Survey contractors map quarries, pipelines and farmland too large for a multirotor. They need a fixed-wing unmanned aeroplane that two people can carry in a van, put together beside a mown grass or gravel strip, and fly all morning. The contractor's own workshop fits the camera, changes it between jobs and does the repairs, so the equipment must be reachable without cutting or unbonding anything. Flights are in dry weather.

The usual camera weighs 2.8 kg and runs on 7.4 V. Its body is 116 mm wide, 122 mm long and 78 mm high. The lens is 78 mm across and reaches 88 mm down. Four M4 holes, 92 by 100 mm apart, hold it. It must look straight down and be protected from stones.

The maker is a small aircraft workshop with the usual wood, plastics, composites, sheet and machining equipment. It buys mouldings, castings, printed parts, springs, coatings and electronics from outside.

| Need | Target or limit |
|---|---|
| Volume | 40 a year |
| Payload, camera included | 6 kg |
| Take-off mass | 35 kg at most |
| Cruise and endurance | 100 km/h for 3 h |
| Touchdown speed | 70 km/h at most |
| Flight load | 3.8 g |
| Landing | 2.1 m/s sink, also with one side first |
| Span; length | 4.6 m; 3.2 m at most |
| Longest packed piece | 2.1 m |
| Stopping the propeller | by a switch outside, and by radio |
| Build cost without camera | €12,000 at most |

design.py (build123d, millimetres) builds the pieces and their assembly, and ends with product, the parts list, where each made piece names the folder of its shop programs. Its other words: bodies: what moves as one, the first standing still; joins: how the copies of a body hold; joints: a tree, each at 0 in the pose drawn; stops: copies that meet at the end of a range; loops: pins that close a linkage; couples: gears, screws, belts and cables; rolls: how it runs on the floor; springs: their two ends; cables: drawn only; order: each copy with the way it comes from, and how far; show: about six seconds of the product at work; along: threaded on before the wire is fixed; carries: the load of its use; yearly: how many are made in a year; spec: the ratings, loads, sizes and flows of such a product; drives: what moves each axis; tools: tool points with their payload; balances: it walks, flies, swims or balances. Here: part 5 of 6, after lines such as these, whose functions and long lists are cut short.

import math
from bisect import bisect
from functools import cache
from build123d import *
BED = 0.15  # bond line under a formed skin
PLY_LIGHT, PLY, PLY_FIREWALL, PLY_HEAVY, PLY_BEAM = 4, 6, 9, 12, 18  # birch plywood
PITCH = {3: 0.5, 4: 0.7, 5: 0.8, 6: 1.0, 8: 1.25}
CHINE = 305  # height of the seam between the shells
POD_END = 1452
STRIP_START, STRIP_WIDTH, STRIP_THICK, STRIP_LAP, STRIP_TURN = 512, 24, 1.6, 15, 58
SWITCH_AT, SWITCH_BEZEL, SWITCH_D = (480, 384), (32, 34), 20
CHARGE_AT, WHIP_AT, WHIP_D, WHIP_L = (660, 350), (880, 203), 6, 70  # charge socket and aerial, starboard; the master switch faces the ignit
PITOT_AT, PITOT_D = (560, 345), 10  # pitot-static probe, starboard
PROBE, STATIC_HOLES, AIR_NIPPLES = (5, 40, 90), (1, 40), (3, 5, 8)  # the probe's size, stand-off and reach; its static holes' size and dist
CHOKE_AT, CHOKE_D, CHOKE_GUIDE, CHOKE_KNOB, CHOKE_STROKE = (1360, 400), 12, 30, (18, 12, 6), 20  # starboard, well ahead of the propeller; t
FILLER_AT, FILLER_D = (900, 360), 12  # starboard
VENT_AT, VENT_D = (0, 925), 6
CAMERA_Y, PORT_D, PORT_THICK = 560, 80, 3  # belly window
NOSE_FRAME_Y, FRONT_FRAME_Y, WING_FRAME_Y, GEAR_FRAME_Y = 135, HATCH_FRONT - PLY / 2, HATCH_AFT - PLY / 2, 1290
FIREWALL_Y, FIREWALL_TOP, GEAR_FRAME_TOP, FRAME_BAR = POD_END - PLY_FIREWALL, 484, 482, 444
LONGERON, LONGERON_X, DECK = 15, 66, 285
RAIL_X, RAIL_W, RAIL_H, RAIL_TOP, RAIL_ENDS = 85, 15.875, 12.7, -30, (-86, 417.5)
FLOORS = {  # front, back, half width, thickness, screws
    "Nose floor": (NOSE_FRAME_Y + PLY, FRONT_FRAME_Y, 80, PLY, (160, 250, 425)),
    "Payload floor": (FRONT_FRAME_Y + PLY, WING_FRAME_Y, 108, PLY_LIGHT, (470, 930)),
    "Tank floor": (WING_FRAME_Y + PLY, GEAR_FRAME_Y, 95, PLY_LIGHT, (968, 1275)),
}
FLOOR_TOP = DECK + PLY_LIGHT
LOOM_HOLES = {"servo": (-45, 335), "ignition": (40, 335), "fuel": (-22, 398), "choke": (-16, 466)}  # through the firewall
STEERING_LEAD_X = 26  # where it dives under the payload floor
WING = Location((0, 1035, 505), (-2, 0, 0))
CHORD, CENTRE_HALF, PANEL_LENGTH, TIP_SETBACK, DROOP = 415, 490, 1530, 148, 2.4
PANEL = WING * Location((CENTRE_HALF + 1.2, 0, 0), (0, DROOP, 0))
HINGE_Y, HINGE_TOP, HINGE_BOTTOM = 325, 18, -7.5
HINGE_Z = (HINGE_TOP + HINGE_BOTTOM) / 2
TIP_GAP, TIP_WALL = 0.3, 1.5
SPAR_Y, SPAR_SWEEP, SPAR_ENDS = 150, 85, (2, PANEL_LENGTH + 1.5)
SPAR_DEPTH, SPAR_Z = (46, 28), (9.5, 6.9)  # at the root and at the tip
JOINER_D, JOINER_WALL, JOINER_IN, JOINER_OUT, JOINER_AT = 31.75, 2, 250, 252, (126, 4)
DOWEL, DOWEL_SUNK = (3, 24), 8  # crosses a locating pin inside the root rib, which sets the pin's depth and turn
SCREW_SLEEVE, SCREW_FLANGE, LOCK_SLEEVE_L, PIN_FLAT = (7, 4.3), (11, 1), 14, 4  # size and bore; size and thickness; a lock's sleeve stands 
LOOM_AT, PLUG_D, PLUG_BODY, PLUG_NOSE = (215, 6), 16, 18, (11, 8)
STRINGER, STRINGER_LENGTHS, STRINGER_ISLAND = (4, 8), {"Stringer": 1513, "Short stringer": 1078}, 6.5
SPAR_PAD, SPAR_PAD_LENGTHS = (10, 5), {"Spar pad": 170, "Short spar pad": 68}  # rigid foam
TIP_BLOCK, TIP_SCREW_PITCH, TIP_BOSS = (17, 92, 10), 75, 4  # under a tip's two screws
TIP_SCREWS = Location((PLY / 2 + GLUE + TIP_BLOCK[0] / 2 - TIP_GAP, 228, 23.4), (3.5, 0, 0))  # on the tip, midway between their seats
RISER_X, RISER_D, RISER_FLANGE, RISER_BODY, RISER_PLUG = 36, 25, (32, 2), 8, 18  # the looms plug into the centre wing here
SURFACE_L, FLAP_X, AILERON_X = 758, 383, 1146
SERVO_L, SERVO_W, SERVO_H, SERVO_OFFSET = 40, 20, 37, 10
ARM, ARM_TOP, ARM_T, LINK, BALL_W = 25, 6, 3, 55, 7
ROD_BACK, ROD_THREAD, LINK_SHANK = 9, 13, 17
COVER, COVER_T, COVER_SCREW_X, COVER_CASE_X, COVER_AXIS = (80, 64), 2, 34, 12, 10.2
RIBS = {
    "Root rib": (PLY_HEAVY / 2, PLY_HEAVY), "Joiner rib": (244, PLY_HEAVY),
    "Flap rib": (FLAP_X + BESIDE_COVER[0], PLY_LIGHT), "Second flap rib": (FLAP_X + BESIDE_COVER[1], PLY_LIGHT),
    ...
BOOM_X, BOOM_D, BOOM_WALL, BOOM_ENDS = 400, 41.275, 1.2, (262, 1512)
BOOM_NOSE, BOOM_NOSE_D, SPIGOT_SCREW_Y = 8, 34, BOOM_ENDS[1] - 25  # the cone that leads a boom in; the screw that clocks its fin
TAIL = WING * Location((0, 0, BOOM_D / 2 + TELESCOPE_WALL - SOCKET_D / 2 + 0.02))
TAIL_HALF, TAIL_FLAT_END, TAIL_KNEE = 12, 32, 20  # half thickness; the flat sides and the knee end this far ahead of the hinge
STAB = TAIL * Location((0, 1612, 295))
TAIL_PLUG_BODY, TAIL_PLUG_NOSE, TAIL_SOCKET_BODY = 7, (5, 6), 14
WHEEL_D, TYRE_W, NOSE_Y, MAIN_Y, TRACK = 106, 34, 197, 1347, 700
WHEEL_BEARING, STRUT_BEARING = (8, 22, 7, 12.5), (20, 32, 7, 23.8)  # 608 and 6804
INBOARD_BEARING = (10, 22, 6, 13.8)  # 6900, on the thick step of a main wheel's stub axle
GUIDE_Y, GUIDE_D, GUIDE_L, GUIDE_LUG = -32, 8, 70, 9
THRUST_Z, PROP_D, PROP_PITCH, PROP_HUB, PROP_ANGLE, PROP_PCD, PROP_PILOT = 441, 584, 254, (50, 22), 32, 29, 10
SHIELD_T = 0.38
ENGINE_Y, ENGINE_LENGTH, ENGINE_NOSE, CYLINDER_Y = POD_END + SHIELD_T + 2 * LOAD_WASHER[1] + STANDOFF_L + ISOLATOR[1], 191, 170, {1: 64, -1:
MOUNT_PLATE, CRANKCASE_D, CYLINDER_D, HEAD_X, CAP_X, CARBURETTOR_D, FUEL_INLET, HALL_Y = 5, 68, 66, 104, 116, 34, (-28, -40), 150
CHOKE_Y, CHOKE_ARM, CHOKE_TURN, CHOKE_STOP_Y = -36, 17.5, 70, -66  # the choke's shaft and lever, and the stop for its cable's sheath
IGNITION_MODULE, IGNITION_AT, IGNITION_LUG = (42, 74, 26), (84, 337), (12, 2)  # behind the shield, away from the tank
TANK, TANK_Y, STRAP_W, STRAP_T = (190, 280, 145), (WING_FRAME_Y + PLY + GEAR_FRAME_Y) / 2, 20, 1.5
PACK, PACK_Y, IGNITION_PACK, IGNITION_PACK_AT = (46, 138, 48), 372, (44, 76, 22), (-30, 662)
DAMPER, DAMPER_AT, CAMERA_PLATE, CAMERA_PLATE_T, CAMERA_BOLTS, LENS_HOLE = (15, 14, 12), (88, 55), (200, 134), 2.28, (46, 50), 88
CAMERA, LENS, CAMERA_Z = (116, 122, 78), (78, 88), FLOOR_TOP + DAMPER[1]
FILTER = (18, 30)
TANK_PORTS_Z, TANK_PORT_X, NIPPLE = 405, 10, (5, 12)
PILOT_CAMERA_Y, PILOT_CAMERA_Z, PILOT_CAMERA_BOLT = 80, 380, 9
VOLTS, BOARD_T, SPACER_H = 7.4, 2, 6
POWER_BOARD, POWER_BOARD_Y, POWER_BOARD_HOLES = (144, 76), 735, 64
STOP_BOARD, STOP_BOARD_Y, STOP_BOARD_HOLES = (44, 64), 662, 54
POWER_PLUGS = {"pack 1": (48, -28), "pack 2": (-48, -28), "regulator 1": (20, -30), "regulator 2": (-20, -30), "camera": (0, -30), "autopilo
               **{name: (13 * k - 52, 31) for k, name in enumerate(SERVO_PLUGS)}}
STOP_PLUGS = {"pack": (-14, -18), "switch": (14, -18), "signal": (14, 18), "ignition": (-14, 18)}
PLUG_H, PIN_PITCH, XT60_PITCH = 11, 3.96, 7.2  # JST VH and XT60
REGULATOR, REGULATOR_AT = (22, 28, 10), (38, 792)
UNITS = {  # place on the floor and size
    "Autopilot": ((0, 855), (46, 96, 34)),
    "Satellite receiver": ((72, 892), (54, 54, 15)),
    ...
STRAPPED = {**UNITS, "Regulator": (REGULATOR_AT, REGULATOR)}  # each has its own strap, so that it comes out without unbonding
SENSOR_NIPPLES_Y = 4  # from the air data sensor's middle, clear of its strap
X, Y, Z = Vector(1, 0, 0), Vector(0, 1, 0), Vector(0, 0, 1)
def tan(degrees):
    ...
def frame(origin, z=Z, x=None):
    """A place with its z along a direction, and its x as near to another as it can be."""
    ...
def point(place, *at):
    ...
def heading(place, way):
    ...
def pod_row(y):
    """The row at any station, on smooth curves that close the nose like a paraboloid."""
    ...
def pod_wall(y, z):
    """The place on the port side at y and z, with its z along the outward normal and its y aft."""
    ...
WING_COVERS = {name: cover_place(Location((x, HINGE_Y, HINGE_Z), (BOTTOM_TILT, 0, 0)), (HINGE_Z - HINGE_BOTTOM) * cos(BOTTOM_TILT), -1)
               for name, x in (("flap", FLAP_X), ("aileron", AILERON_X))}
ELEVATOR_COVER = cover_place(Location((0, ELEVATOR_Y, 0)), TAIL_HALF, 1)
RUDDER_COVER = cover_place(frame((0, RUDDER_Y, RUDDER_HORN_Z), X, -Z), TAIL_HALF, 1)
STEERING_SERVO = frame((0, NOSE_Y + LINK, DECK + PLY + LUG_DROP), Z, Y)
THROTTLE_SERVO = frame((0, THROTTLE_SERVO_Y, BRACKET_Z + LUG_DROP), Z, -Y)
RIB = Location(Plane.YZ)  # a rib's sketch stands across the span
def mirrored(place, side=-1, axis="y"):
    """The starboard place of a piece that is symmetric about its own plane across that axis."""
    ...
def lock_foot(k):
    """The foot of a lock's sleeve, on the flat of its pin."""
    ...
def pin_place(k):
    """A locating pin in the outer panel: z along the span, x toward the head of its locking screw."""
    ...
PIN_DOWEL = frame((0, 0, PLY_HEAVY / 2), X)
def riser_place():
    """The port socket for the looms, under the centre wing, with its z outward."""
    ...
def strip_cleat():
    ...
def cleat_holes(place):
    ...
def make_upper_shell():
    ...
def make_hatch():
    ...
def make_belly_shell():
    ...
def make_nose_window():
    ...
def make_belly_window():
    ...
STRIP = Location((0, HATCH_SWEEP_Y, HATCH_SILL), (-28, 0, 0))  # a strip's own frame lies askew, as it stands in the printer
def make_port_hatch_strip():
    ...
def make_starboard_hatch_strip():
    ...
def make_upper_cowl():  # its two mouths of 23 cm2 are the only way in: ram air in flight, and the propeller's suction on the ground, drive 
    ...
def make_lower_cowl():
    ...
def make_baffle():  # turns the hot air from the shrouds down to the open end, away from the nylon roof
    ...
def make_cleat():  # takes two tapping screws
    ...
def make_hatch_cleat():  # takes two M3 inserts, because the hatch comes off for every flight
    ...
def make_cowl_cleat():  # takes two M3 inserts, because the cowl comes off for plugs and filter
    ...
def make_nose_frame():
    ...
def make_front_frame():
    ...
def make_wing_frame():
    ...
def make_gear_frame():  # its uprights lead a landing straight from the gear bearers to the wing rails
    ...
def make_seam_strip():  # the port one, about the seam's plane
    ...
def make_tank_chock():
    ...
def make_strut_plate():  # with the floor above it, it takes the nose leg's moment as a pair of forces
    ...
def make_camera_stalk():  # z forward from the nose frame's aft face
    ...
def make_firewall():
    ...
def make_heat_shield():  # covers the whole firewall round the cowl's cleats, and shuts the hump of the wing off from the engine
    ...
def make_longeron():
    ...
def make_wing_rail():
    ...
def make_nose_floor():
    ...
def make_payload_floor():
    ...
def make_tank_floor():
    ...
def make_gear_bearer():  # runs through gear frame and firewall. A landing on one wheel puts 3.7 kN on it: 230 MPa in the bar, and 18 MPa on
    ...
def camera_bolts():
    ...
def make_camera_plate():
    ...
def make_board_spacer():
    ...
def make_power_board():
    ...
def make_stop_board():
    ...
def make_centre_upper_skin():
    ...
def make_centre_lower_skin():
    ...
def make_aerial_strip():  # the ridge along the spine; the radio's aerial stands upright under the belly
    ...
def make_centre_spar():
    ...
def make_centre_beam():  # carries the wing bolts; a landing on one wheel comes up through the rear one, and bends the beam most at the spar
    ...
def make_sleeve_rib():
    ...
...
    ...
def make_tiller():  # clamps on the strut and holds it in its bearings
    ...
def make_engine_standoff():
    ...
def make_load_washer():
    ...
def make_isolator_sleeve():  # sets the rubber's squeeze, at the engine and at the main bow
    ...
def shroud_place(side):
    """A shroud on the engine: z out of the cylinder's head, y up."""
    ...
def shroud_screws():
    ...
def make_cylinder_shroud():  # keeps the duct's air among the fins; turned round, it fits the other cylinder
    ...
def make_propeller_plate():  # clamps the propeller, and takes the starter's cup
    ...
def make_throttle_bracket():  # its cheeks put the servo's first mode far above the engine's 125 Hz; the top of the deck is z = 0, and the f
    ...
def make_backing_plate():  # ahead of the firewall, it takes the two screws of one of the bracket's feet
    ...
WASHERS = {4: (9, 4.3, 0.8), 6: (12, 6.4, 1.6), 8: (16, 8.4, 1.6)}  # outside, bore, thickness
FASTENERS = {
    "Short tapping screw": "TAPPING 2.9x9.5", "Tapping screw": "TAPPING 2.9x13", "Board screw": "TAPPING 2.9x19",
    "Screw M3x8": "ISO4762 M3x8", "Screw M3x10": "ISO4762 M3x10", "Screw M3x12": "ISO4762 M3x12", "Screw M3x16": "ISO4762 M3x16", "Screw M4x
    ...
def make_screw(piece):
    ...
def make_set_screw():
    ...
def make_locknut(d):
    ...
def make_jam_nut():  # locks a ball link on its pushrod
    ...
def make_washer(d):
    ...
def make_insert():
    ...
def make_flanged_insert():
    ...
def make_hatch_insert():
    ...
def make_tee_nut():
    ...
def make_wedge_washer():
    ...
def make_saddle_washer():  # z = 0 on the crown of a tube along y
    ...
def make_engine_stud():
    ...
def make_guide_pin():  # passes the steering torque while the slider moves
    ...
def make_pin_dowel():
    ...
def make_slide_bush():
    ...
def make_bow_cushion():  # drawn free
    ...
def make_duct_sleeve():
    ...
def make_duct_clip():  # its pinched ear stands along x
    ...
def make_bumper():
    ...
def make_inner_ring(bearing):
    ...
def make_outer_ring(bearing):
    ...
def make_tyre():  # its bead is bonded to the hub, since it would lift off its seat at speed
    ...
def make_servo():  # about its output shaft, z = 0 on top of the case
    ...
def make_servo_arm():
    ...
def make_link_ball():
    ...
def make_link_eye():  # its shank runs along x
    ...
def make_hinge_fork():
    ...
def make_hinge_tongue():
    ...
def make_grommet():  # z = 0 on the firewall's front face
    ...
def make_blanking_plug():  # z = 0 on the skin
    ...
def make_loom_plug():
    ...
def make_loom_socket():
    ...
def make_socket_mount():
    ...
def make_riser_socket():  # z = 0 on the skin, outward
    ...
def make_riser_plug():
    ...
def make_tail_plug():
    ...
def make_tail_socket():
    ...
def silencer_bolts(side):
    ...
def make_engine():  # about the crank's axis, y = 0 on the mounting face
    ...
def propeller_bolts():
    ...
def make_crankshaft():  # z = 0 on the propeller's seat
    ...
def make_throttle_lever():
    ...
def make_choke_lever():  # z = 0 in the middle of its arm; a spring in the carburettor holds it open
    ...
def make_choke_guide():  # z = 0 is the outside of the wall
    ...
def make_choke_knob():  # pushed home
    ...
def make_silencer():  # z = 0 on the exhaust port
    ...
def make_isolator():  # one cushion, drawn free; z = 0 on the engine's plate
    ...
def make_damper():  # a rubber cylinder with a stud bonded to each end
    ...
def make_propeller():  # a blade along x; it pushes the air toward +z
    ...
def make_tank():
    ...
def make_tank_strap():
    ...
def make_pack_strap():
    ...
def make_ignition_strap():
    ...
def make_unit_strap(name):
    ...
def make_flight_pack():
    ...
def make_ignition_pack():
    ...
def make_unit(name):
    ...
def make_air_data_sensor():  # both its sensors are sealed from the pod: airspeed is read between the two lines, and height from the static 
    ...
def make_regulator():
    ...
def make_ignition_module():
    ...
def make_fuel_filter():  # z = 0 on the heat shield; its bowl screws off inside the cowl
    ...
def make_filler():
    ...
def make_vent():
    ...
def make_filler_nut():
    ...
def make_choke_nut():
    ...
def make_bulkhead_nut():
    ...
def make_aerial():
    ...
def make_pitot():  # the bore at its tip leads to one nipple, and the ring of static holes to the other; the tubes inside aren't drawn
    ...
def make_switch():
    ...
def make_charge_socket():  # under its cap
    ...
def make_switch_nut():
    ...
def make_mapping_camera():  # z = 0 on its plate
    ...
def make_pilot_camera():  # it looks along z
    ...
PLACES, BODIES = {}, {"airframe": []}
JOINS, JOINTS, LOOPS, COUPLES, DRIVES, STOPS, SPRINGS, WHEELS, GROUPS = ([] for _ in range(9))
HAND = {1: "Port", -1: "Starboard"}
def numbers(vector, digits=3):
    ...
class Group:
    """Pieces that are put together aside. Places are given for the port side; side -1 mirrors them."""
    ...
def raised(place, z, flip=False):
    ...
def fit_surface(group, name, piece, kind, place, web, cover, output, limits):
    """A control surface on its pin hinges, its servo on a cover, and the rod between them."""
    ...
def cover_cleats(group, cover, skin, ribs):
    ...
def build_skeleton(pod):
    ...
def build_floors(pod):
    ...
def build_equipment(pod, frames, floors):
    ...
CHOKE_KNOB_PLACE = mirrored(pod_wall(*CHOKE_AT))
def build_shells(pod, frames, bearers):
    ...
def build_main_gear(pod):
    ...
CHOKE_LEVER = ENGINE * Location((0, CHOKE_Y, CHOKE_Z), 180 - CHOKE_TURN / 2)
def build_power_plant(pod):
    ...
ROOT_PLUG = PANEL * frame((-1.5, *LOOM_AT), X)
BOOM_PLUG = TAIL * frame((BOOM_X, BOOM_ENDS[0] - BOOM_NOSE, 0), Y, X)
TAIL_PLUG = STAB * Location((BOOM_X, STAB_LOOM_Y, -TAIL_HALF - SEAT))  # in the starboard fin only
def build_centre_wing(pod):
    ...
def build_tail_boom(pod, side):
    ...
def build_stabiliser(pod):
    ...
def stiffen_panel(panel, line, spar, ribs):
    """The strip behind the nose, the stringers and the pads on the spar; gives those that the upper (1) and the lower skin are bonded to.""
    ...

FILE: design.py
def build_panel(pod, side):
    hand, span, aft, up = HAND[side], heading(PANEL, X), heading(PANEL, Y), heading(PANEL, Z)
    panel = Group(f"{hand.lower()} panel", side)
    line = PANEL * frame((0, SPAR_Y, SPAR_Z[0]), (SPAR_Z[0] - SPAR_Z[1], 0, PANEL_LENGTH), (PANEL_LENGTH, SPAR_SWEEP, SPAR_Z[1] - SPAR_Z[0]))
    spar = panel.put("Outer spar", line, plane="z")
    ribs = [panel.put(piece, PANEL * Location((x, 0, 0)) * RIB, heading(line, X), PANEL_LENGTH + 20 - x, [spar], plane="z") for piece, (x, _) in RIBS.items()]
    web = panel.put("Wing web", PANEL * Location((WING_WEB_X, HINGE_Y, HINGE_Z)), aft, 20, ribs, plane="x")
    panel.put("Joiner", PANEL * frame((-JOINER_IN, *JOINER_AT), X), -span, JOINER_OUT + 5, ribs[:2])
    for k in range(2):
        panel.put("Locating pin", PANEL * pin_place(k), -span, 25, ribs[:1])
        across_pin = raised(PANEL * pin_place(k) * PIN_DOWEL, -DOWEL[1] / 2)
        panel.put("Pin dowel", across_pin, heading(across_pin, Z), DOWEL[1] + DOWEL_SUNK + 5, ribs[:1])
    panel.put("Loom plug", ROOT_PLUG, -span, 25, ribs[:1])
    under, tip = stiffen_panel(panel, line, spar, ribs), PANEL * Location((PANEL_LENGTH + TIP_GAP, 0, 0))
    panel.put("Tip block", raised(tip * TIP_SCREWS, -TIP_BOSS), span, 15, ribs[-1:], plane="x")
    skin = panel.aside(f"{hand.lower()} lower skin")
    lower = skin.put(f"{hand} lower skin", PANEL, plane="x")
    for kind, cover in WING_COVERS.items():
        first = list(RIBS).index(f"{kind.capitalize()} rib")
        cover_cleats(skin, PANEL * cover, lower, ribs[first:first + 2])
    panel.take(skin, -up, 50)
    JOINS.extend([lower, other, "glue"] for other in ribs + under[-1] + [web])
    panel.put(f"{hand} upper skin", PANEL, up, 50, ribs + under[1] + [web, lower], plane="x")
    panel.put(f"{hand} wing tip", tip, span, TIP_BLOCK[0] + 10, ribs[-1:], plane="x")
    panel.screw("Tapping screw", [tip * at for at in tip_screws()])
    for kind, x, limits in (("flap", FLAP_X, (0, 30)), ("aileron", AILERON_X, (-20, 15))):
        fit_surface(panel, f"{hand.lower()} {kind}", kind.capitalize(), kind, PANEL * Location((x, HINGE_Y, HINGE_Z)), web, PANEL * WING_COVERS[kind], -1, limits)
    half = Group(None, side)
    half.take(panel, span, JOINER_IN + 10)
    half.screw("Lock screw", [raised(WING * lock_foot(k), LOCK_SLEEVE_L + SCREW_FLANGE[1]) for k in range(2)])
    pod.steps += half.steps


def build_hatch(pod):
    lid = Group("hatch")
    hatch = lid.put("Hatch", Location())
    for s in (1, -1):
        lid.put(f"{HAND[s]} hatch strip", STRIP, X * s, 20, [hatch])
    pod.take(lid, Z, 180)
    pod.screw("Hatch screw", [raised(mirrored(at, s), BED + STRIP_THICK) for at in cleat_holes(strip_cleat()) for s in (1, -1)])


def build_aircraft():
    pod = Group(None)
    frames, bearers = build_skeleton(pod)
    build_equipment(pod, frames, build_floors(pod))
    for s in (1, -1):
        pod.put("Wing rail", WING * Location((s * RAIL_X, 0, RAIL_TOP)), heading(WING, Y), RAIL_ENDS[1] - RAIL_ENDS[0] + 10, [frames[name] for name in ("Wing frame", "Gear frame", "Firewall")])
    build_shells(pod, frames, bearers)
    build_main_gear(pod)
    build_power_plant(pod)
    build_centre_wing(pod)
    for side in (1, -1):
        build_tail_boom(pod, side)
    build_stabiliser(pod)
    for side in (1, -1):
        build_panel(pod, side)
    build_hatch(pod)
    return GROUPS + pod.steps


ORDER = build_aircraft()


def copies(name, piece):
    return [place * piece for place in PLACES[name]]


# ---------------------------------------------------------------- cables and hoses
# Each servo's own short lead joins its loom at a locked three-pole plug under the cover, with a loop of slack; the looms are laced to the frames and ribs
# and sleeved where they pass metal, and the hoses are wired onto their barbs. None of this is drawn

def cable(d, finish, *corners):
    """A cable along straight runs between corners, which are rounded to four diameters and at least 10 mm, or as far as the runs allow."""
    corners = [Vector(p) for p in corners]
    ways = [(b - a).normalized() for a, b in zip(corners, corners[1:])]
    through = [(corners[0], ways[0])]
    for corner, following, before, after in zip(corners[1:], corners[2:], ways, ways[1:]):
        back = min(max(4 * max(d, 2.5) * tan(before.get_angle(after) / 2), d), (corner - through[-1][0]).length - 0.5, (following - corner).length - 0.5)
        through += [(corner - before * back, before), (corner + after * back, after)]
    through.append((corners[-1], ways[-1]))
    return {"d": d, "finish": finish, "through": [["airframe", numbers(p, 1), numbers(way)] for p, way in through]}


def lead(cores, *corners, side=1):
    """Cores of 0.5 mm2 that run side by side, and spread to the pins' pitch over a board's plug."""
    corners = [Vector(side * p.X, p.Y, p.Z) for p in map(Vector, corners)]
    plugs = [plug(board, name) for board, names in (("power", POWER_PLUGS), ("stop", STOP_PLUGS)) for name in names]
    spreads = [Vector(PIN_PITCH if any(math.hypot(p.X - at.X, p.Y - at.Y) < 0.1 for at in plugs) else 0.8, 0.8, 0.8) for p in corners]
    return [cable(1.5, f"{colour} rubber", *(p + spread * (k - (len(cores) - 1) / 2) for p, spread in zip(corners, spreads))) for k, colour in enumerate(cores)]


BOARD_TOP = FLOOR_TOP + SPACER_H + BOARD_T
PAIR, SERVO_LEAD, SHEATH, HOSE = ("red", "black"), ("orange", "red", "brown"), "black rubber", "yellow plastic"
SIDE_X, OVER_TANK, VENT_LOOP = 106, 445, 465  # the looms run beside the tank and cross over it
SERVICE_LOOP = 120  # they double back this far, so that the centre wing lifts enough to unplug them


def plug(board, name, z=BOARD_TOP + PLUG_H, side=1):
    """A point over one of a board's plugs."""
    (x, y), (x0, y0) = (POWER_PLUGS[name], (0, POWER_BOARD_Y)) if board == "power" else (STOP_PLUGS[name], (LONGERON_X, STOP_BOARD_Y))
    return Vector(side * (x + x0), y + y0, z)


def port(unit, way, along=0, out=0):
    """A point on a side or on top of a unit, shifted along that face and out from it."""
    (x, y), (wide, long, high) = UNITS[unit]
    shift = Y * along if way.Y == 0 else X * along
    return Vector(x + way.X * wide / 2, y + way.Y * long / 2, FLOOR_TOP + high if way.Z else FLOOR_TOP + 7) + shift + way * out


def into_cover(cover, run):
    """The last run of a lead, to the foot of the servo on a cover."""
    return [point(cover, COVER_CASE_X - SERVO_H - out, 0, COVER_AXIS + 5) for out in (run, 0)]


def servo_leads(side):
    """The leads from the power board to the plug under the centre wing, from there to the plugs at a wing's root and a boom's nose, and on from those."""
    hand, leads, riser = HAND[side].lower(), [], WING * riser_place()
    names = [f"{hand} aileron", f"{hand} flap", f"{hand} rudder"] + ["elevator"] * (side < 0)
    for k, name in enumerate(names):
        shift, z, pair = 3.2 * (k - 1.5), 326 + 4 * k, 3.2 * (k % 2 - 0.5)
        tail, y = point(riser, shift, 0, RISER_FLANGE[1] + RISER_PLUG), LOOM_AT[0] + shift
        bight = tail.Y - SERVICE_LOOP + shift
        leads += lead(SERVO_LEAD, plug("power", name, side=side), plug("power", name, z + 4, side), (SIDE_X, WING_FRAME_Y - 20, z), (SIDE_X, tail.Y + shift, z), (SIDE_X, tail.Y + shift, OVER_TANK),
                      (2 * RISER_X - shift, tail.Y + shift, OVER_TANK), (2 * RISER_X - shift, bight, OVER_TANK), (tail.X, bight, OVER_TANK), (tail.X, tail.Y, OVER_TANK), tail, side=side)
        if k < 2:
            end = [point(WING, BOOM_X + 32, y, 0), point(ROOT_PLUG, 0, 0, -PLUG_BODY - 16) + Y * pair, point(ROOT_PLUG, 0, 0, -PLUG_BODY) + Y * pair]
        else:
            end = [point(WING, BOOM_X + pair, y, 0), point(BOOM_PLUG, pair, 0, -PLUG_BODY)]
        leads += lead(SERVO_LEAD, point(riser, 0, -shift, -RISER_BODY), point(WING, RISER_X, y, 3), *end, side=side)
    root = PLUG_BODY - 1.5
    flap, aileron = (into_cover(PANEL * WING_COVERS[kind], 40) for kind in ("flap", "aileron"))
    leads += lead(SERVO_LEAD, *(point(PANEL, *p) for p in ((root, LOOM_AT[0] + 2, LOOM_AT[1]), (60, LOOM_AT[0] + 2, LOOM_AT[1]), (220, 275, 6))), *flap, side=side)
    leads += lead(SERVO_LEAD, *(point(PANEL, *p) for p in ((root, LOOM_AT[0] - 2, LOOM_AT[1]), (60, LOOM_AT[0] - 2, LOOM_AT[1]), (200, 232, 8), (480, 232, 8), (700, 275, 6))), *aileron, side=side)
    fin = TAIL * Location((BOOM_X, 0, 0))
    foot = into_cover(fin * RUDDER_COVER, 22)
    turn = point(fin.inverse(), foot[0])
    boom = [(3, BOOM_ENDS[0] - BOOM_NOSE + PLUG_BODY, 0)]
    leads += lead(SERVO_LEAD, *(point(fin, *p) for p in [*boom, (3, 1604, 0), (3, 1604, turn.Z)]), *foot, side=side)
    if side < 0:
        head = point(fin.inverse() * TAIL_PLUG, 0, 0, -TAIL_SOCKET_BODY)
        way = [(-x, y, z) for x, y, z in boom] + [(-2, 1612, 0), (-2, 1612, 108), (-2, 1660, 123), (0, head.Y, 180), head]
        leads += lead(SERVO_LEAD, *(point(fin, p) for p in way), side=side)
        leads += lead(SERVO_LEAD, *(point(mirrored(TAIL_PLUG), 0, 0, z) for z in (TAIL_PLUG_BODY + 0.8, TAIL_HALF + 2)), *into_cover(STAB * ELEVATOR_COVER, 60))
    return leads


def choke_cable():
    """From the knob through the firewall and the stop on the carburettor to the choke's lever; its sheath is drawn all the way."""
    (x, z), inner = LOOM_HOLES["choke"], [point(CHOKE_KNOB_PLACE, 0, 0, -CHOKE_GUIDE - run) for run in (0, 25)]
    run = cable(3, SHEATH, *inner, (x, CHOKE_AT[0] + 20, z), (x, ENGINE_Y + CHOKE_STOP_Y + 10, z), point(CHOKE_LEVER, CHOKE_ARM, 0, 0))
    run["through"][0][0], run["through"][-1][0] = "choke knob", "choke"
    return run


def air_lines():
    """The pitot and the static hose, from the probe to the air data sensor."""
    probe, (_, pitch, length), lines = mirrored(pod_wall(*PITOT_AT), -1, "x"), AIR_NIPPLES, []
    for s in (1, -1):
        start, end = (point(probe, 0, s * pitch / 2, -8 - length - run) for run in (0, 30 - s * pitch / 2)), (port("Air data sensor", Z, SENSOR_NIPPLES_Y, length + run) - Y * s * pitch / 2 for run in (18 - s * pitch / 2, 0))
        lines.append(cable(4, "clear", *start, (-98 - s * pitch / 2, 740, 330 - s * pitch / 2), *end))
    return lines

def pod_cables():
    steering, throttle = point(STEERING_SERVO, SERVO_OFFSET + SERVO_L / 2, 0, 5 - SERVO_H), point(THROTTLE_SERVO, SERVO_OFFSET, 0, -SERVO_H)
    hole, supply, fuel = (LOOM_HOLES[name] for name in ("servo", "ignition", "fuel"))
    camera_top, switch, inside = CAMERA_Z + CAMERA_PLATE_T + CAMERA[2], pod_wall(*SWITCH_AT), -8 - NIPPLE[1]
    filler, master, charge, aerial = (mirrored(pod_wall(*at)) for at in (FILLER_AT, SWITCH_AT, CHARGE_AT, WHIP_AT))
    stopper, feed = TANK_Y - TANK[1] / 2 - 8 - NIPPLE[1], TANK_Y + TANK[1] / 2 + NIPPLE[1]
    pack_top = Vector(IGNITION_PACK_AT[0] + 30, IGNITION_PACK_AT[1] - 12, FLOOR_TOP + IGNITION_PACK[2])
    outlet, module = POD_END + SHIELD_T + FILTER[1] + NIPPLE[1], Vector(IGNITION_AT[0], POD_END + SHIELD_T + IGNITION_MODULE[2], IGNITION_AT[1])
    cables = []
    for k, s in ((1, 1), (2, -1)):  # each flight pack: its return, its plus through a pole of the master switch, its charging lead; and its regulator
        start, top, level = Vector(s * PACK[0] / 2, PACK_Y + PACK[1] / 2, DECK + PLY + PACK[2] - 8), plug("power", f"pack {k}", 340), 352 + 3 * s
        minus, plus = top - X * XT60_PITCH / 2, top + X * XT60_PITCH / 2
        regulator = Vector(s * REGULATOR_AT[0], REGULATOR_AT[1], FLOOR_TOP + REGULATOR[2])
        cables += [
            cable(3.5, SHEATH, start + X * 3, start + Vector(3, 26, 0), (s * 72, 488, 340), (s * 72, 668, 340), minus, minus - Z * 28),
            cable(3.5, "red rubber", start - X * 3, start + Vector(-3, 20, 0), point(master, 4 * s, 4, -55), point(master, 4 * s, 4, -22)),
            cable(3.5, "red rubber", point(master, 4 * s, -4, -22), point(master, 4 * s, -4, -48), (-76, 530, level), (-76, 650, level), (plus.X, plus.Y, level), plus - Z * 28),
            cable(4, SHEATH, start - Z * 12, start + Vector(0, 26 + 4 * s, -12), (-75 + 3 * s, 478, 324), (-75 + 3 * s, 630, 324), point(charge, 4 * s, 0, -46), point(charge, 4 * s, 0, -22)),
            *lead(PAIR, plug("power", f"regulator {k}"), plug("power", f"regulator {k}", 344), (regulator.X, regulator.Y - 7, 344), regulator - Y * 7),
            *lead(PAIR, regulator + Y * 7, regulator + Vector(0, 7, 40), port("Autopilot", Z, -40, 16) + X * s * 14, port("Autopilot", Z, -40) + X * s * 14),
        ]
    cables += [
        cable(5, "grey plastic", plug("power", "autopilot"), plug("power", "autopilot", 362), port("Autopilot", Z, -30, 39), port("Autopilot", Z, -30)),
        *lead((*PAIR, "white"), plug("power", "camera"), plug("power", "camera", camera_top - 30), (0, CAMERA_Y + CAMERA[1] / 2, camera_top - 30)),
        *lead(SERVO_LEAD, plug("power", "steering"), plug("power", "steering", 322), (STEERING_LEAD_X, STOP_BOARD_Y + 6, 322), (STEERING_LEAD_X, STOP_BOARD_Y + 6, 262), (50, 620, 262), (50, 510, 262), (20, 460, 262), (0, steering.Y + 30, steering.Z), steering),
        *lead(SERVO_LEAD, plug("power", "throttle"), plug("power", "throttle", 348), (-SIDE_X, WING_FRAME_Y - 20, 346), (-SIDE_X + 6, GEAR_FRAME_Y + PLY, 346), (hole[0] - 1.8, 1400, hole[1]),
              (hole[0] - 1.8, POD_END + 20, hole[1]), (0, throttle.Y, hole[1] - 3), throttle),
        cable(3, SHEATH, port("Autopilot", X, 35), port("Satellite receiver", -X, -2)),
        cable(3, SHEATH, port("Autopilot", X, -33), port("Control receiver", -X, 2)),
        cable(3, SHEATH, port("Autopilot", -X, 15), port("Data radio", X)),
        cable(3, SHEATH, port("Autopilot", -X, -44), port("Air data sensor", X, 9)),
        cable(3, SHEATH, (0, PILOT_CAMERA_Y, PILOT_CAMERA_Z), (0, NOSE_FRAME_Y + 20, PILOT_CAMERA_Z), (-40, NOSE_Y, PILOT_CAMERA_Z), (-66, 480, 395), (-84, 780, 362), port("Data radio", Z, -24, 40), port("Data radio", Z, -24)),
        cable(3, SHEATH, port("Data radio", -X, 10), port("Data radio", -X, 10, 30), (-122, WHIP_AT[0], 258), point(aerial, 0, 0, inside - 26), point(aerial, 0, 0, inside)),
        # ignition: pack, outside switch, remote switch, module, plugs
        *lead(PAIR, pack_top, pack_top + Z * 19, plug("stop", "pack", pack_top.Z + 19), plug("stop", "pack")),
        *lead(PAIR, plug("stop", "switch"), plug("stop", "switch", 322), (98, 610, 350), (90, 540, 372), point(switch, 0, 0, -50), point(switch, 0, 0, -22)),
        *lead(PAIR, plug("stop", "signal"), plug("stop", "signal", 352), port("Autopilot", Z, 30, 29), port("Autopilot", Z, 30)),
        *lead(PAIR, plug("stop", "ignition"), plug("stop", "ignition", 326), (SIDE_X + 4, 705, 326), (SIDE_X + 4, 940, 316), (SIDE_X - 3, 1300, 316),
              (supply[0], 1400, supply[1]), (supply[0], module.Y - 8, supply[1]), (module.X - IGNITION_MODULE[0] / 2, module.Y - 8, supply[1])),
        cable(3, SHEATH, module - Z * 15, module + Vector(0, 50, -15), (0, ENGINE_Y + 10, 345), (0, ENGINE_Y + HALL_Y, 385), (0, ENGINE_Y + HALL_Y, THRUST_Z - 29)),
    ]
    for side, y in CYLINDER_Y.items():
        start, cap = module + Vector(10 * side, 0, 22), Vector(side * CAP_X, ENGINE_Y + y, THRUST_Z - 22)
        cables.append(cable(5, "stainless steel", start, (start.X, 1555, start.Z), (cap.X, 1590, start.Z), (cap.X, cap.Y, start.Z), cap))
    return cables + [
        cable(5, HOSE, *((fuel[0] + x, y, fuel[1]) for x, y in ((0, feed), (0, feed + 35), (55, (feed + FIREWALL_Y) / 2), (0, FIREWALL_Y - 45), (0, FIREWALL_Y - NIPPLE[1])))),  # with slack
        cable(5, HOSE, (fuel[0], outlet, fuel[1]), (fuel[0], outlet + 13, fuel[1]), (FUEL_INLET[0], outlet + 45, THRUST_Z), (FUEL_INLET[0], ENGINE_Y + FUEL_INLET[1], THRUST_Z)),
        cable(5, HOSE, (-TANK_PORT_X, stopper, TANK_PORTS_Z), (-TANK_PORT_X, FILLER_AT[0] + 10, TANK_PORTS_Z), point(filler, 0, 0, inside - 30), point(filler, 0, 0, inside)),
        # the vent loops above the tank's top, so that a full tank doesn't spill
        cable(5, HOSE, (TANK_PORT_X, stopper, TANK_PORTS_Z), (TANK_PORT_X, 880, TANK_PORTS_Z), (TANK_PORT_X, 880, VENT_LOOP), (*VENT_AT, VENT_LOOP), (*VENT_AT, CHINE - pod_row(VENT_AT[1])[2] - inside)),
        *air_lines(),
        choke_cable(),
    ]


if __name__ == "__main__":
    assembly = Compound(children=[
        *copies("Longeron", make_longeron()),  # Longeron
        *copies("Wing frame", make_wing_frame()),  # Wing frame
        *copies("Front frame", make_front_frame()),  # Front frame
        *copies("Nose frame", make_nose_frame()),  # Nose frame
        *copies("Gear frame", make_gear_frame()),  # Gear frame
        *copies("Gear bearer", make_gear_bearer()),  # Gear bearer
        *copies("Firewall", make_firewall()),  # Firewall
        *copies("Backing plate", make_backing_plate()),  # Backing plate
        *copies("Tee nut", make_tee_nut()),  # Tee nut
        *copies("Nose floor", make_nose_floor()),  # Nose floor
        *copies("Strut housing", make_strut_housing()),  # Strut housing
        *copies("Clamp ring", make_clamp_ring()),  # Clamp ring
        *copies("Button screw M4x12", make_screw("Button screw M4x12")),  # Button screw M4x12
        *copies("Strut bearing inner ring", make_inner_ring(STRUT_BEARING)),  # Strut bearing inner ring
        *copies("Strut bearing outer ring", make_outer_ring(STRUT_BEARING)),  # Strut bearing outer ring
        *copies("Strut spacer", make_strut_spacer()),  # Strut spacer
        *copies("Servo", make_servo()),  # Servo
        *copies("Servo arm", make_servo_arm()),  # Servo arm
        *copies("Nut plate", make_nut_plate()),  # Nut plate
        *copies("Screw M3x12", make_screw("Screw M3x12")),  # Screw M3x12
        *copies("Cleat", make_cleat()),  # Cleat
        *copies("Tapping screw", make_screw("Tapping screw")),  # Tapping screw
        *copies("Strut plate", make_strut_plate()),  # Strut plate
        *copies("Payload floor", make_payload_floor()),  # Payload floor
        *copies("Damper", make_damper()),  # Damper
        *copies("Washer M4", make_washer(4)),  # Washer M4
        *copies("Locknut M4", make_locknut(4)),  # Locknut M4
        *copies("Tank floor", make_tank_floor()),  # Tank floor
        *copies("Tank chock", make_tank_chock()),  # Tank chock
        *copies("Fuel tank", make_tank()),  # Fuel tank
        *copies("Tank strap", make_tank_strap()),  # Tank strap
        *copies("Flight pack", make_flight_pack()),  # Flight pack
        *copies("Pack strap", make_pack_strap()),  # Pack strap
        *copies("Ignition pack", make_ignition_pack()),  # Ignition pack
        *copies("Ignition strap", make_ignition_strap()),  # Ignition strap
        *copies("Autopilot", make_unit("Autopilot")),  # Autopilot
        *copies("Satellite receiver", make_unit("Satellite receiver")),  # Satellite receiver
        *copies("Control receiver", make_unit("Control receiver")),  # Control receiver
        *copies("Data radio", make_unit("Data radio")),  # Data radio
        *copies("Air data sensor", make_air_data_sensor()),  # Air data sensor
        *copies("Regulator", make_regulator()),  # Regulator
        *copies("Autopilot strap", make_unit_strap("Autopilot")),  # Autopilot strap
        *copies("Satellite receiver strap", make_unit_strap("Satellite receiver")),  # Satellite receiver strap
        *copies("Control receiver strap", make_unit_strap("Control receiver")),  # Control receiver strap
        *copies("Data radio strap", make_unit_strap("Data radio")),  # Data radio strap
        *copies("Air data sensor strap", make_unit_strap("Air data sensor")),  # Air data sensor strap
        *copies("Regulator strap", make_unit_strap("Regulator")),  # Regulator strap
        *copies("Board spacer", make_board_spacer()),  # Board spacer
        *copies("Power board", make_power_board()),  # Power board
        *copies("Board screw", make_screw("Board screw")),  # Board screw
        *copies("Stop board", make_stop_board()),  # Stop board
        *copies("Camera plate", make_camera_plate()),  # Camera plate
        *copies("Mapping camera", make_mapping_camera()),  # Mapping camera
        *copies("Camera stalk", make_camera_stalk()),  # Camera stalk
        *copies("Pilot camera", make_pilot_camera()),  # Pilot camera
        *copies("Screw M3x10", make_screw("Screw M3x10")),  # Screw M3x10
        *copies("Short tapping screw", make_screw("Short tapping screw")),  # Short tapping screw
        *copies("Wing rail", make_wing_rail()),  # Wing rail
        *copies("Seam strip", make_seam_strip()),  # Seam strip
        *copies("Belly shell", make_belly_shell()),  # Belly shell
        *copies("Belly window", make_belly_window()),  # Belly window
        *copies("Vent", make_vent()),  # Vent
        *copies("Bulkhead nut", make_bulkhead_nut()),  # Bulkhead nut
        *copies("Aerial", make_aerial()),  # Aerial
        *copies("Strut tube", make_strut_tube()),  # Strut tube
        *copies("Guide yoke", make_guide_yoke()),  # Guide yoke
        *copies("Strut spring", make_strut_spring()),  # Strut spring
        *copies("Slide bush", make_slide_bush()),  # Slide bush
        *copies("Fork crown", make_fork_crown()),  # Fork crown
        *copies("Guide pin", make_guide_pin()),  # Guide pin
        *copies("Set screw", make_set_screw()),  # Set screw
        *copies("Slider", make_slider()),  # Slider
        *copies("Bumper", make_bumper()),  # Bumper
        *copies("Screw M4x30", make_screw("Screw M4x30")),  # Screw M4x30
        *copies("Fork plate", make_fork_plate()),  # Fork plate
        *copies("Wheel hub", make_wheel_hub()),  # Wheel hub
        *copies("Wheel bearing inner ring", make_inner_ring(WHEEL_BEARING)),  # Wheel bearing inner ring
        *copies("Wheel bearing outer ring", make_outer_ring(WHEEL_BEARING)),  # Wheel bearing outer ring
        *copies("Bearing spacer", make_bearing_spacer()),  # Bearing spacer
        *copies("Tyre", make_tyre()),  # Tyre
        *copies("Axle collar", make_axle_collar()),  # Axle collar
        *copies("Nose axle", make_screw("Nose axle")),  # Nose axle
        *copies("Locknut M8", make_locknut(8)),  # Locknut M8
        *copies("Stop sleeve", make_stop_sleeve()),  # Stop sleeve
        *copies("Washer M6", make_washer(6)),  # Washer M6
        *copies("Strut stop screw", make_screw("Strut stop screw")),  # Strut stop screw
        *copies("Tiller", make_tiller()),  # Tiller
        *copies("Screw M3x16", make_screw("Screw M3x16")),  # Screw M3x16
        *copies("Pushrod", make_pushrod()),  # Pushrod
        *copies("Jam nut", make_jam_nut()),  # Jam nut
        *copies("Link eye", make_link_eye()),  # Link eye
        *copies("Link ball", make_link_ball()),  # Link ball
        *copies("Locknut M3", make_locknut(3)),  # Locknut M3
        *copies("Upper shell", make_upper_shell()),  # Upper shell
        *copies("Nose window", make_nose_window()),  # Nose window
        *copies("Hatch cleat", make_hatch_cleat()),  # Hatch cleat
        *copies("Hatch insert", make_hatch_insert()),  # Hatch insert
        *copies("Ignition switch", make_switch()),  # Ignition switch
        *copies("Switch nut", make_switch_nut()),  # Switch nut
        *copies("Master switch", make_switch()),  # Master switch
        *copies("Charge socket", make_charge_socket()),  # Charge socket
        *copies("Filler", make_filler()),  # Filler
        *copies("Filler nut", make_filler_nut()),  # Filler nut
        *copies("Choke guide", make_choke_guide()),  # Choke guide
        *copies("Choke knob", make_choke_knob()),  # Choke knob
        *copies("Choke nut", make_choke_nut()),  # Choke nut
        *copies("Pitot tube", make_pitot()),  # Pitot tube
        *copies("Main bow", make_main_bow()),  # Main bow
        *copies("Main axle", make_main_axle()),  # Main axle
        *copies("Washer M8", make_washer(8)),  # Washer M8
        *copies("Inboard bearing inner ring", make_inner_ring(INBOARD_BEARING)),  # Inboard bearing inner ring
        *copies("Inboard bearing outer ring", make_outer_ring(INBOARD_BEARING)),  # Inboard bearing outer ring
        *copies("Bow pad", make_bow_pad()),  # Bow pad
        *copies("Bow cushion", make_bow_cushion()),  # Bow cushion
        *copies("Bolt M6x40", make_screw("Bolt M6x40")),  # Bolt M6x40
        *copies("Heat shield", make_heat_shield()),  # Heat shield
        *copies("Grommet", make_grommet()),  # Grommet
        *copies("Fuel filter", make_fuel_filter()),  # Fuel filter
        *copies("Cowl cleat", make_cowl_cleat()),  # Cowl cleat
        *copies("Cowl insert", make_hatch_insert()),  # Cowl insert
        *copies("Throttle bracket", make_throttle_bracket()),  # Throttle bracket
        *copies("Screw M3x8", make_screw("Screw M3x8")),  # Screw M3x8
        *copies("Ignition module", make_ignition_module()),  # Ignition module
        *copies("Engine", make_engine()),  # Engine
        *copies("Crankshaft", make_crankshaft()),  # Crankshaft
        *copies("Throttle lever", make_throttle_lever()),  # Throttle lever
        *copies("Choke lever", make_choke_lever()),  # Choke lever
        *copies("Isolator", make_isolator()),  # Isolator
        *copies("Isolator sleeve", make_isolator_sleeve()),  # Isolator sleeve
        *copies("Load washer", make_load_washer()),  # Load washer
        *copies("Locknut M6", make_locknut(6)),  # Locknut M6
        *copies("Engine stud", make_engine_stud()),  # Engine stud
        *copies("Engine standoff", make_engine_standoff()),  # Engine standoff
        *copies("Cylinder shroud", make_cylinder_shroud()),  # Cylinder shroud
        *copies("Silencer", make_silencer()),  # Silencer
        *copies("Wedge washer", make_wedge_washer()),  # Wedge washer
        *copies("Shroud screw", make_screw("Shroud screw")),  # Shroud screw
        *copies("Silencer bolt", make_screw("Silencer bolt")),  # Silencer bolt
        *copies("Bolt M6x30", make_screw("Bolt M6x30")),  # Bolt M6x30
        *copies("Upper cowl", make_upper_cowl()),  # Upper cowl
        *copies("Duct sleeve", make_duct_sleeve()),  # Duct sleeve
        *copies("Duct clip", make_duct_clip()),  # Duct clip
        *copies("Baffle", make_baffle()),  # Baffle
        *copies("Baffle screw", make_screw("Baffle screw")),  # Baffle screw
        *copies("Lower cowl", make_lower_cowl()),  # Lower cowl
        *copies("Cowl screw", make_screw("Cowl screw")),  # Cowl screw
        *copies("Propeller", make_propeller()),  # Propeller
        *copies("Propeller plate", make_propeller_plate()),  # Propeller plate
        *copies("Propeller bolt", make_screw("Propeller bolt")),  # Propeller bolt
        *copies("Centre spar", make_centre_spar()),  # Centre spar
        *copies("Centre beam", make_centre_beam()),  # Centre beam
        *copies("Wing post", make_wing_post()),  # Wing post
        *copies("Post collar", make_post_collar()),  # Post collar
        *copies("Sleeve rib", make_sleeve_rib()),  # Sleeve rib
        *copies("Boom cheek", make_boom_cheek()),  # Boom cheek
        *copies("End rib", make_end_rib()),  # End rib
        *copies("Sleeve", make_sleeve()),  # Sleeve
        *copies("Loom socket", make_loom_socket()),  # Loom socket
        *copies("Socket mount", make_socket_mount()),  # Socket mount
        *copies("Boom socket", make_boom_socket()),  # Boom socket
        *copies("Socket disc", make_socket_disc()),  # Socket disc
        *copies("Stub web", make_stub_web()),  # Stub web
        *copies("Centre nose strip", make_centre_nose_strip()),  # Centre nose strip
        *copies("Centre web", make_centre_web()),  # Centre web
        *copies("Centre lower skin", make_centre_lower_skin()),  # Centre lower skin
        *copies("Saddle washer", make_saddle_washer()),  # Saddle washer
        *copies("Riser socket", make_riser_socket()),  # Riser socket
        *copies("Riser plug", make_riser_plug()),  # Riser plug
        *copies("Centre upper skin", make_centre_upper_skin()),  # Centre upper skin
        *copies("Lock sleeve", make_lock_sleeve()),  # Lock sleeve
        *copies("Aerial strip", make_aerial_strip()),  # Aerial strip
        *copies("Wing bolt", make_screw("Wing bolt")),  # Wing bolt
        *copies("Blanking plug", make_blanking_plug()),  # Blanking plug
        *copies("Port fin", make_port_fin()),  # Port fin
        *copies("Flanged insert", make_flanged_insert()),  # Flanged insert
        *copies("Insert", make_insert()),  # Insert
        *copies("Boom", make_boom()),  # Boom
        *copies("Boom ring", make_boom_ring()),  # Boom ring
        *copies("Boom disc", make_boom_disc()),  # Boom disc
        *copies("Loom plug", make_loom_plug()),  # Loom plug
        *copies("Port rudder", make_port_rudder()),  # Port rudder
        *copies("Horn", make_horn()),  # Horn
        *copies("Hinge fork", make_hinge_fork()),  # Hinge fork
        *copies("Hinge tongue", make_hinge_tongue()),  # Hinge tongue
        *copies("Servo cover", make_servo_cover()),  # Servo cover
        *copies("Boom screw", make_screw("Boom screw")),  # Boom screw
        *copies("Starboard fin", make_starboard_fin()),  # Starboard fin
        *copies("Tail socket", make_tail_socket()),  # Tail socket
        *copies("Starboard rudder", make_starboard_rudder()),  # Starboard rudder
        *copies("Stabiliser lower skin", make_stabiliser_lower_skin()),  # Stabiliser lower skin
        *copies("Stabiliser spar", make_stabiliser_spar()),  # Stabiliser spar
        *copies("Stabiliser web", make_stabiliser_web()),  # Stabiliser web
        *copies("Stabiliser rib", make_stabiliser_rib()),  # Stabiliser rib
        *copies("Stabiliser block", make_stabiliser_block()),  # Stabiliser block
        *copies("Tail plug", make_tail_plug()),  # Tail plug
        *copies("Stabiliser nose strip", make_stabiliser_nose_strip()),  # Stabiliser nose strip
        *copies("Stabiliser upper skin", make_stabiliser_upper_skin()),  # Stabiliser upper skin
        *copies("Stabiliser sleeve", make_stabiliser_sleeve()),  # Stabiliser sleeve
        *copies("Stabiliser tip", make_stabiliser_tip()),  # Stabiliser tip
        *copies("Elevator", make_elevator()),  # Elevator
        *copies("Stabiliser screw", make_screw("Stabiliser screw")),  # Stabiliser screw
        *copies("Outer spar", make_outer_spar()),  # Outer spar
        *copies("Root rib", make_root_rib()),  # Root rib
        *copies("Joiner rib", make_joiner_rib()),  # Joiner rib
        *copies("Flap rib", make_flap_rib()),  # Flap rib
        *copies("Second flap rib", make_second_flap_rib()),  # Second flap rib
        *copies("Middle rib", make_middle_rib()),  # Middle rib
        *copies("Second middle rib", make_second_middle_rib()),  # Second middle rib
        *copies("Aileron rib", make_aileron_rib()),  # Aileron rib
        *copies("Second aileron rib", make_second_aileron_rib()),  # Second aileron rib
        *copies("Outer rib", make_outer_rib()),  # Outer rib
        *copies("Tip rib", make_tip_rib()),  # Tip rib
        *copies("Wing web", make_wing_web()),  # Wing web
        *copies("Joiner", make_joiner()),  # Joiner
        *copies("Locating pin", make_locating_pin()),  # Locating pin
        *copies("Pin dowel", make_pin_dowel()),  # Pin dowel
        *copies("Nose strip", make_nose_strip()),  # Nose strip
        *copies("Stringer", make_stringer()),  # Stringer
        *copies("Short stringer", make_short_stringer()),  # Short stringer
        *copies("Spar pad", make_spar_pad()),  # Spar pad
        *copies("Short spar pad", make_short_spar_pad()),  # Short spar pad
        *copies("Tip block", make_tip_block()),  # Tip block
        *copies("Port lower skin", make_port_lower_skin()),  # Port lower skin
        *copies("Port upper skin", make_port_upper_skin()),  # Port upper skin
        *copies("Port wing tip", make_port_wing_tip()),  # Port wing tip
        *copies("Flap", make_flap()),  # Flap
        *copies("Aileron", make_aileron()),  # Aileron
        *copies("Lock screw", make_screw("Lock screw")),  # Lock screw
        *copies("Starboard lower skin", make_starboard_lower_skin()),  # Starboard lower skin
        *copies("Starboard upper skin", make_starboard_upper_skin()),  # Starboard upper skin
        *copies("Starboard wing tip", make_starboard_wing_tip()),  # Starboard wing tip
        *copies("Hatch", make_hatch()),  # Hatch
        *copies("Port hatch strip", make_port_hatch_strip()),  # Port hatch strip
        *copies("Starboard hatch strip", make_starboard_hatch_strip()),  # Starboard hatch strip
        *copies("Hatch screw", make_screw("Hatch screw")),  # Hatch screw
    ])


# ---------------------------------------------------------------- product

WHITE, NAVY, BLACK = "#f4f4e6 paint", "#1b2140 paint", "black anodised aluminium"
MADE = [  # material, finish, pieces
    ("ABS", WHITE, ["Upper shell", "Hatch", "Centre upper skin", "Centre lower skin", "Port upper skin", "Port lower skin", "Starboard upper skin", "Starboard lower skin",
                    "Stabiliser upper skin", "Stabiliser lower skin"]),
    ("ABS", NAVY, ["Belly shell"]),
    ("ABS", "white plastic", ["Cleat", "Hatch cleat", "Cowl cleat"]),
    ("PC", "#3a3f55 plastic", ["Nose window"]),
    ("acrylic", "clear", ["Belly window"]),
    ("PA12", WHITE, ["Upper cowl", "Aerial strip", "Port fin", "Starboard fin", "Servo cover"]),
    ("PA12", "white plastic", ["Strut plate", "Camera stalk", "Boom disc"]),
    ("PA12", NAVY, ["Lower cowl", "Port wing tip", "Starboard wing tip", "Stabiliser tip"]),
    ("PA12", "#6b4a35 paint", ["Port hatch strip", "Starboard hatch strip"]),
    ("plywood", "birch", ["Nose frame", "Front frame", "Wing frame", "Gear frame", "Firewall", *FLOORS, "Centre beam", "Sleeve rib", "End rib", "Centre web", "Stub web",
                          "Seam strip", "Socket disc", *RIBS, "Stabiliser rib", "Stabiliser block"]),
    ("spruce", "spruce", ["Longeron", "Tank chock", "Wing web", *STRINGER_LENGTHS, "Nose strip", "Centre nose strip", "Tip block", "Stabiliser spar", "Stabiliser web", "Stabiliser nose strip"]),
    ("foam", "white plastic", list(SPAR_PAD_LENGTHS)),
    ("cedar", WHITE, ["Flap", "Aileron", "Elevator", "Port rudder", "Starboard rudder"]),
    ("aluminium 7075-T6", "aluminium", ["Wing rail", "Gear bearer", "Boom cheek", "Outer spar", "Joiner", "Locating pin", "Load washer", "Isolator sleeve", "Stop sleeve"]),
    ("aluminium 7075-T6", WHITE, ["Main bow"]),
    ("aluminium 7075-T6", BLACK, ["Strut tube", "Slider", "Fork plate"]),
    ("aluminium 6061-T6", WHITE, ["Boom"]),
    ("aluminium 6061-T6", BLACK, ["Guide yoke", "Fork crown", "Axle collar"]),
    ("aluminium 6061-T6", "aluminium", ["Centre spar", "Sleeve", "Boom socket", "Boom ring", "Wing post", "Post collar", "Horn", "Nut plate", "Camera plate", "Wheel hub", "Bearing spacer",
                                        "Strut housing", "Clamp ring", "Strut spacer", "Tiller", "Engine standoff", "Propeller plate", "Backing plate", "Lock sleeve", "Stabiliser sleeve"]),
    ("alloy steel 42CrMo4", "zinc steel", ["Main axle"]),
    ("rubber NBR", "black rubber", ["Bow pad"]),
    ("aluminium 5052-H32", "aluminium", ["Cylinder shroud", "Baffle", "Throttle bracket"]),
    ("stainless steel 304", "stainless steel", ["Heat shield", "Pushrod"]),
    ("spring steel", "spring steel", ["Strut spring"]),
    ("acetal (POM)", "white plastic", ["Board spacer"]),
    ("FR4", "green plastic", ["Power board", "Stop board"]),
]


def thread(d, start, end, male=False, pitch=None):
    return {"male": male, "d": d, "pitch": pitch or PITCH[d], "from": numbers(start), "to": numbers(end)}


def shank(d, length, pitch=1):
    """The thread under the flange of a fitting."""
    return thread(d, (0, 0, 0), (0, 0, -length), True, pitch)


def bought(name, material, finish, grams, *threads, **more):
    return {"bought": name, "material": material, "finish": finish, "grams": grams, **({"threads": list(threads)} if threads else {}), **more}


ENGINE_UNIT = "petrol motor, two-stroke flat twin 70 cc 5 kW, with carburettor, choke, plugs and Hall sensor"
CHOKE_UNIT = "choke cable with a friction-locking knob, 20 mm stroke"
SERVO_UNIT = "standard digital servo 7.4 V 2.9 N m with 25 mm aluminium arm"
LINK_UNIT, HINGE_UNIT = "ball link M3", "pin hinge 4.8 mm"
SOCKET_UNIT, RISER_UNIT = "keyed circular socket, 6 poles, 7.5 A, floating in a rubber ring", "keyed circular connector with a bayonet lock, 12 poles, 7.5 A"
# Screws on the hot engine have wedge washers and are wired in pairs; other machine screws that have no locknut carry a nylon locking patch. Wire and patch aren't drawn
BOUGHT = {
    **{piece: {"bought": standard} for piece, standard in FASTENERS.items()},
    "Baffle screw": {"bought": FASTENERS["Baffle screw"], "finish": "brass"},
    "Nose axle": {"bought": FASTENERS["Nose axle"], "finish": "blackened steel"},
    "Guide pin": {"bought": f"ISO2338 {GUIDE_D}x{GUIDE_L}", "finish": "blackened steel"},
    "Pin dowel": {"bought": f"ISO2338 {DOWEL[0]}x{DOWEL[1]}"},
    "Jam nut": {"bought": "ISO4032 M3"},
    "Bulkhead nut": {"bought": "ISO4035 M6"},
    **{f"Washer M{d}": {"bought": f"ISO7089 M{d}"} for d in WASHERS},
    "Insert": {"bought": "INSERT M4x8"},
    **{f"{use} insert": {"bought": "INSERT M3x6"} for use in ("Hatch", "Cowl")},
    **{f"{use} bearing {part} ring": {"bought": f"BEARING {size}-2RS", "material": "bearing steel 100Cr6"} for use, size in (("Wheel", 608), ("Inboard", 6900), ("Strut", 6804)) for part in ("inner", "outer")},
    "Tee nut": bought("tee nut M6 x 9", "mild steel S235", "zinc steel", 4, thread(6, (0, 0, 1.2), (0, 0, -9))),
    "Flanged insert": bought("flanged heat-set insert M4 x 8", "brass C360", "brass", 0.6, thread(4, (0, 0, 0), (0, 0, -8))),
    "Wedge washer": bought("pair of wedge-locking washers M5", "stainless steel 316", "stainless steel", 0.6),
    "Saddle washer": bought("saddle washer M5 for a 44 mm tube", "aluminium 6061-T6", "aluminium", 0.7),
    "Slide bush": bought("PTFE-lined plain bush 14 x 16 x 12", "phosphor bronze", "brass", 4.5),
    "Bumper": bought("rubber bump ring 22 x 5 for a 14 mm rod, 70 Shore", "rubber NBR", "black rubber", 1.4),
    "Bow cushion": bought("rubber washer 25 x 10 x 6, 80 Shore", "rubber NBR", "black rubber", 3),
    "Tyre": bought("hollow rubber tyre 106 x 34", "rubber", "black rubber", 95),
    "Servo": bought(SERVO_UNIT, "aluminium 6061-T6", "black plastic", 58),
    "Servo arm": bought(SERVO_UNIT, "aluminium 6061-T6", "aluminium", 6, thread(3, (ARM, 0, ARM_TOP), (ARM, 0, ARM_TOP - ARM_T))),
    "Link eye": bought(LINK_UNIT, "PA6-GF30", "black plastic", 1, thread(3, (LINK_SHANK, 0, 0), (ROD_BACK - 2, 0, 0))),
    "Link ball": bought(LINK_UNIT, "brass C360", "brass", 1.5),
    "Hinge fork": bought(HINGE_UNIT, "PA6", "white plastic", 0.5),
    "Hinge tongue": bought(HINGE_UNIT, "PA6", "white plastic", 0.5),
    "Loom plug": bought("keyed circular plug, 6 poles, 7.5 A", "PA6", "black plastic", 9),
    "Loom socket": bought(SOCKET_UNIT, "PA6", "black plastic", 8),
    "Socket mount": bought(SOCKET_UNIT, "rubber CR", "black rubber", 2.5),
    "Riser socket": bought(RISER_UNIT, "PA6", "black plastic", 9),
    "Riser plug": bought(RISER_UNIT, "PA6", "black plastic", 14),
    "Tail plug": bought("keyed circular plug, 3 poles, 7.5 A", "PA6", "black plastic", 2),
    "Tail socket": bought("keyed circular socket, 3 poles, 7.5 A", "PA6", "black plastic", 2),
    "Grommet": bought("cable grommet for a 12 mm hole", "silicone", "black rubber", 1),
    "Blanking plug": bought("blanking plug for a 14 mm hole", "silicone", "white rubber", 1),
    "Engine": bought(ENGINE_UNIT, "aluminium A356", "aluminium", 1520, *(thread(5, at, at + Z * 14) for side in (1, -1) for at in silencer_bolts(side)),
                     *(thread(5, point(shroud_place(side) * at, 0, 0, 0), point(shroud_place(side) * at, 0, 0, -10)) for side in (1, -1) for at in shroud_screws())),
    "Crankshaft": bought(ENGINE_UNIT, "alloy steel 42CrMo4", "steel", 480, *(thread(5, (*at, 0), (*at, -17)) for at in propeller_bolts())),
    "Throttle lever": bought(ENGINE_UNIT, "mild steel S235", "zinc steel", 14, thread(3, (ARM, 0, 0), (ARM, 0, -ARM_T))),
    "Choke lever": bought(ENGINE_UNIT, "mild steel S235", "zinc steel", 9),
    "Choke guide": bought(CHOKE_UNIT, "aluminium 6061-T6", "aluminium", 20, shank(CHOKE_D, CHOKE_GUIDE)),
    "Choke knob": bought(CHOKE_UNIT, "PA6", "black plastic", 8),
    "Choke nut": bought("panel nut M12 x 1", "aluminium 6061-T6", "aluminium", 1, thread(CHOKE_D, (0, 0, 0), (0, 0, 3), False, 1)),
    "Duct sleeve": bought("glass-reinforced silicone ducting, 57 bore, for 260 C", "silicone", "orange rubber", 15),
    "Duct clip": bought("ear clip 60 x 7", "stainless steel 304", "stainless steel", 7),
    "Silencer": bought("welded silencer for a 35 cc cylinder, with steel crush tubes for its bolts", "aluminium 6061-T6", "aluminium", 125),
    "Isolator": bought("petrol-proof rubber cushion 20 x 11 with a spigot, 50 Shore", "rubber NBR", "black rubber", 4),
    "Propeller": bought("pusher propeller 23 x 10", "beech", "#e0a050 paint", 135),
    "Fuel tank": bought("petrol tank 7 l with clunk pickup", "HDPE", "white plastic", 340),
    "Fuel filter": bought("bulkhead petrol filter with a screwed bowl", "aluminium 6061-T6", "aluminium", 14),
    "Filler": bought("self-closing petrol filler", "aluminium 6061-T6", "aluminium", 6, shank(FILLER_D, 8)),
    "Filler nut": bought("panel nut M12 x 1", "aluminium 6061-T6", "aluminium", 1, thread(FILLER_D, (0, 0, 0), (0, 0, 3), False, 1)),
    "Vent": bought("tank vent nipple", "aluminium 6061-T6", "aluminium", 2, shank(VENT_D, 8)),
    "Aerial": bought("upright stub aerial 2.4 GHz with a bulkhead foot", "ABS", "black plastic", 9, shank(WHIP_D, 8)),
    "Pitot tube": bought("pitot-static probe with two nipples", "aluminium 6061-T6", "aluminium", 10),
    "Tank strap": bought("hook and loop strap 20 x 750", "fabric", "black fabric", 12),
    "Pack strap": bought("hook and loop strap 20 x 400", "fabric", "black fabric", 6),
    "Ignition strap": bought("hook and loop strap 20 x 200", "fabric", "black fabric", 3),
    **{f"{name} strap": bought("hook and loop strap 10 x 200", "fabric", "black fabric", 1.5) for name in STRAPPED},

    "Flight pack": bought("lithium polymer battery 7.4 V 12 Ah with protection board and thermistor", "ABS", "blue plastic", 590),
    "Ignition pack": bought("lithium ion battery 7.4 V 5 Ah with protection board and thermistor", "ABS", "blue plastic", 155),
    "Ignition switch": bought("sealed rocker switch 10 A", "PA6", "black plastic", 14, shank(SWITCH_D, 22)),
    "Master switch": bought("sealed two-pole rocker switch 30 A", "PA6", "black plastic", 20, shank(SWITCH_D, 22)),
    "Charge socket": bought("panel socket with a cap, 6 poles, 7.5 A", "PA6", "black plastic", 12, shank(SWITCH_D, 22)),
    "Switch nut": bought("panel nut M20 x 1", "PA6", "black plastic", 1, thread(SWITCH_D, (0, 0, 0), (0, 0, 4), False, 1)),
    "Damper": bought("silicone isolator 15 x 14 with two M4 studs", "silicone", "black rubber", 8, shank(4, DAMPER[2], PITCH[4]), thread(4, Z * DAMPER[1], Z * sum(DAMPER[1:]), True)),
    "Mapping camera": bought("aerial mapping camera 7.4 V 12 W with lens", "aluminium 6061-T6", "dark grey paint", 2800, *(thread(4, (*at, 0), (*at, 12)) for at in camera_bolts())),
    "Pilot camera": bought("video camera 5 V 1 W", "aluminium 6061-T6", "black paint", 22, *(thread(3, (s * PILOT_CAMERA_BOLT, 0, 0), (s * PILOT_CAMERA_BOLT, 0, 6)) for s in (1, -1))),
    "Regulator": bought("buck-boost regulator, 3 to 16 V in, 5 V 3 A out", "ABS", "black plastic", 10),
    "Autopilot": bought("autopilot 5 V 3 W with two supply inputs, inertial and barometric sensors", "ABS", "orange plastic", 80),
    "Satellite receiver": bought("satellite receiver with compass 5 V 0.5 W", "ABS", "black plastic", 45),
    "Control receiver": bought("radio control receiver 5 V 0.5 W", "ABS", "black plastic", 18),
    "Data radio": bought("telemetry and video radio 5 V 4 W", "aluminium 6061-T6", "aluminium", 75),
    "Air data sensor": bought("air data sensor 5 V 0.1 W, with ported differential and static pressure sensors", "ABS", "black plastic", 10),
    "Ignition module": bought("twin capacitor-discharge ignition module 7.4 V 8 W", "aluminium 6061-T6", "aluminium", 165),
}
PLANNED_THREADS = {"Pushrod": [thread(3, (0, 0, z), (0, 0, z + ROD_THREAD), True) for z in (0, LINK - 2 * ROD_BACK - ROD_THREAD)],
                   "Main axle": [thread(d, (0, 0, end[0][1]), (0, 0, end[2][1]), True) for d, end in zip((6, 8), stub_profiles())]}


def controls(ailerons=(0, 0), elevator=0, rudders=0, steering=0):
    return {"port aileron": ailerons[0], "starboard aileron": ailerons[1], "elevator": elevator, "port rudder": rudders, "starboard rudder": -rudders, "steering": steering}


product = {
    "name": "Twin-boom pusher survey aircraft",
    "yearly": 40,
    "balances": True,
    "pieces": {
        **{name: {"folder": name.lower().replace(" ", "_"), "material": material, "finish": finish, **({"threads": PLANNED_THREADS[name]} if name in PLANNED_THREADS else {})}
           for material, finish, names in MADE for name in names},
        **BOUGHT,
    },
    "bodies": BODIES,
    "joins": JOINS,
    "joints": sorted(JOINTS, key=lambda joint: ["airframe", "strut"].index(joint["on"]) if joint["on"] in ("airframe", "strut") else 2),
    "loops": LOOPS,
    "couples": COUPLES,
    "stops": STOPS,
    "springs": SPRINGS,
    "drives": DRIVES,
    "rolls": {"along": [0, -1, 0], "wheels": WHEELS},
    "carries": [{"on": ["Fuel tank-1"], "newtons": 52}],  # 7 litres of petrol
    "tools": [{"on": "Camera plate-1", "at": [0, CAMERA_Y, CAMERA_Z], "payload_kg": 6}],
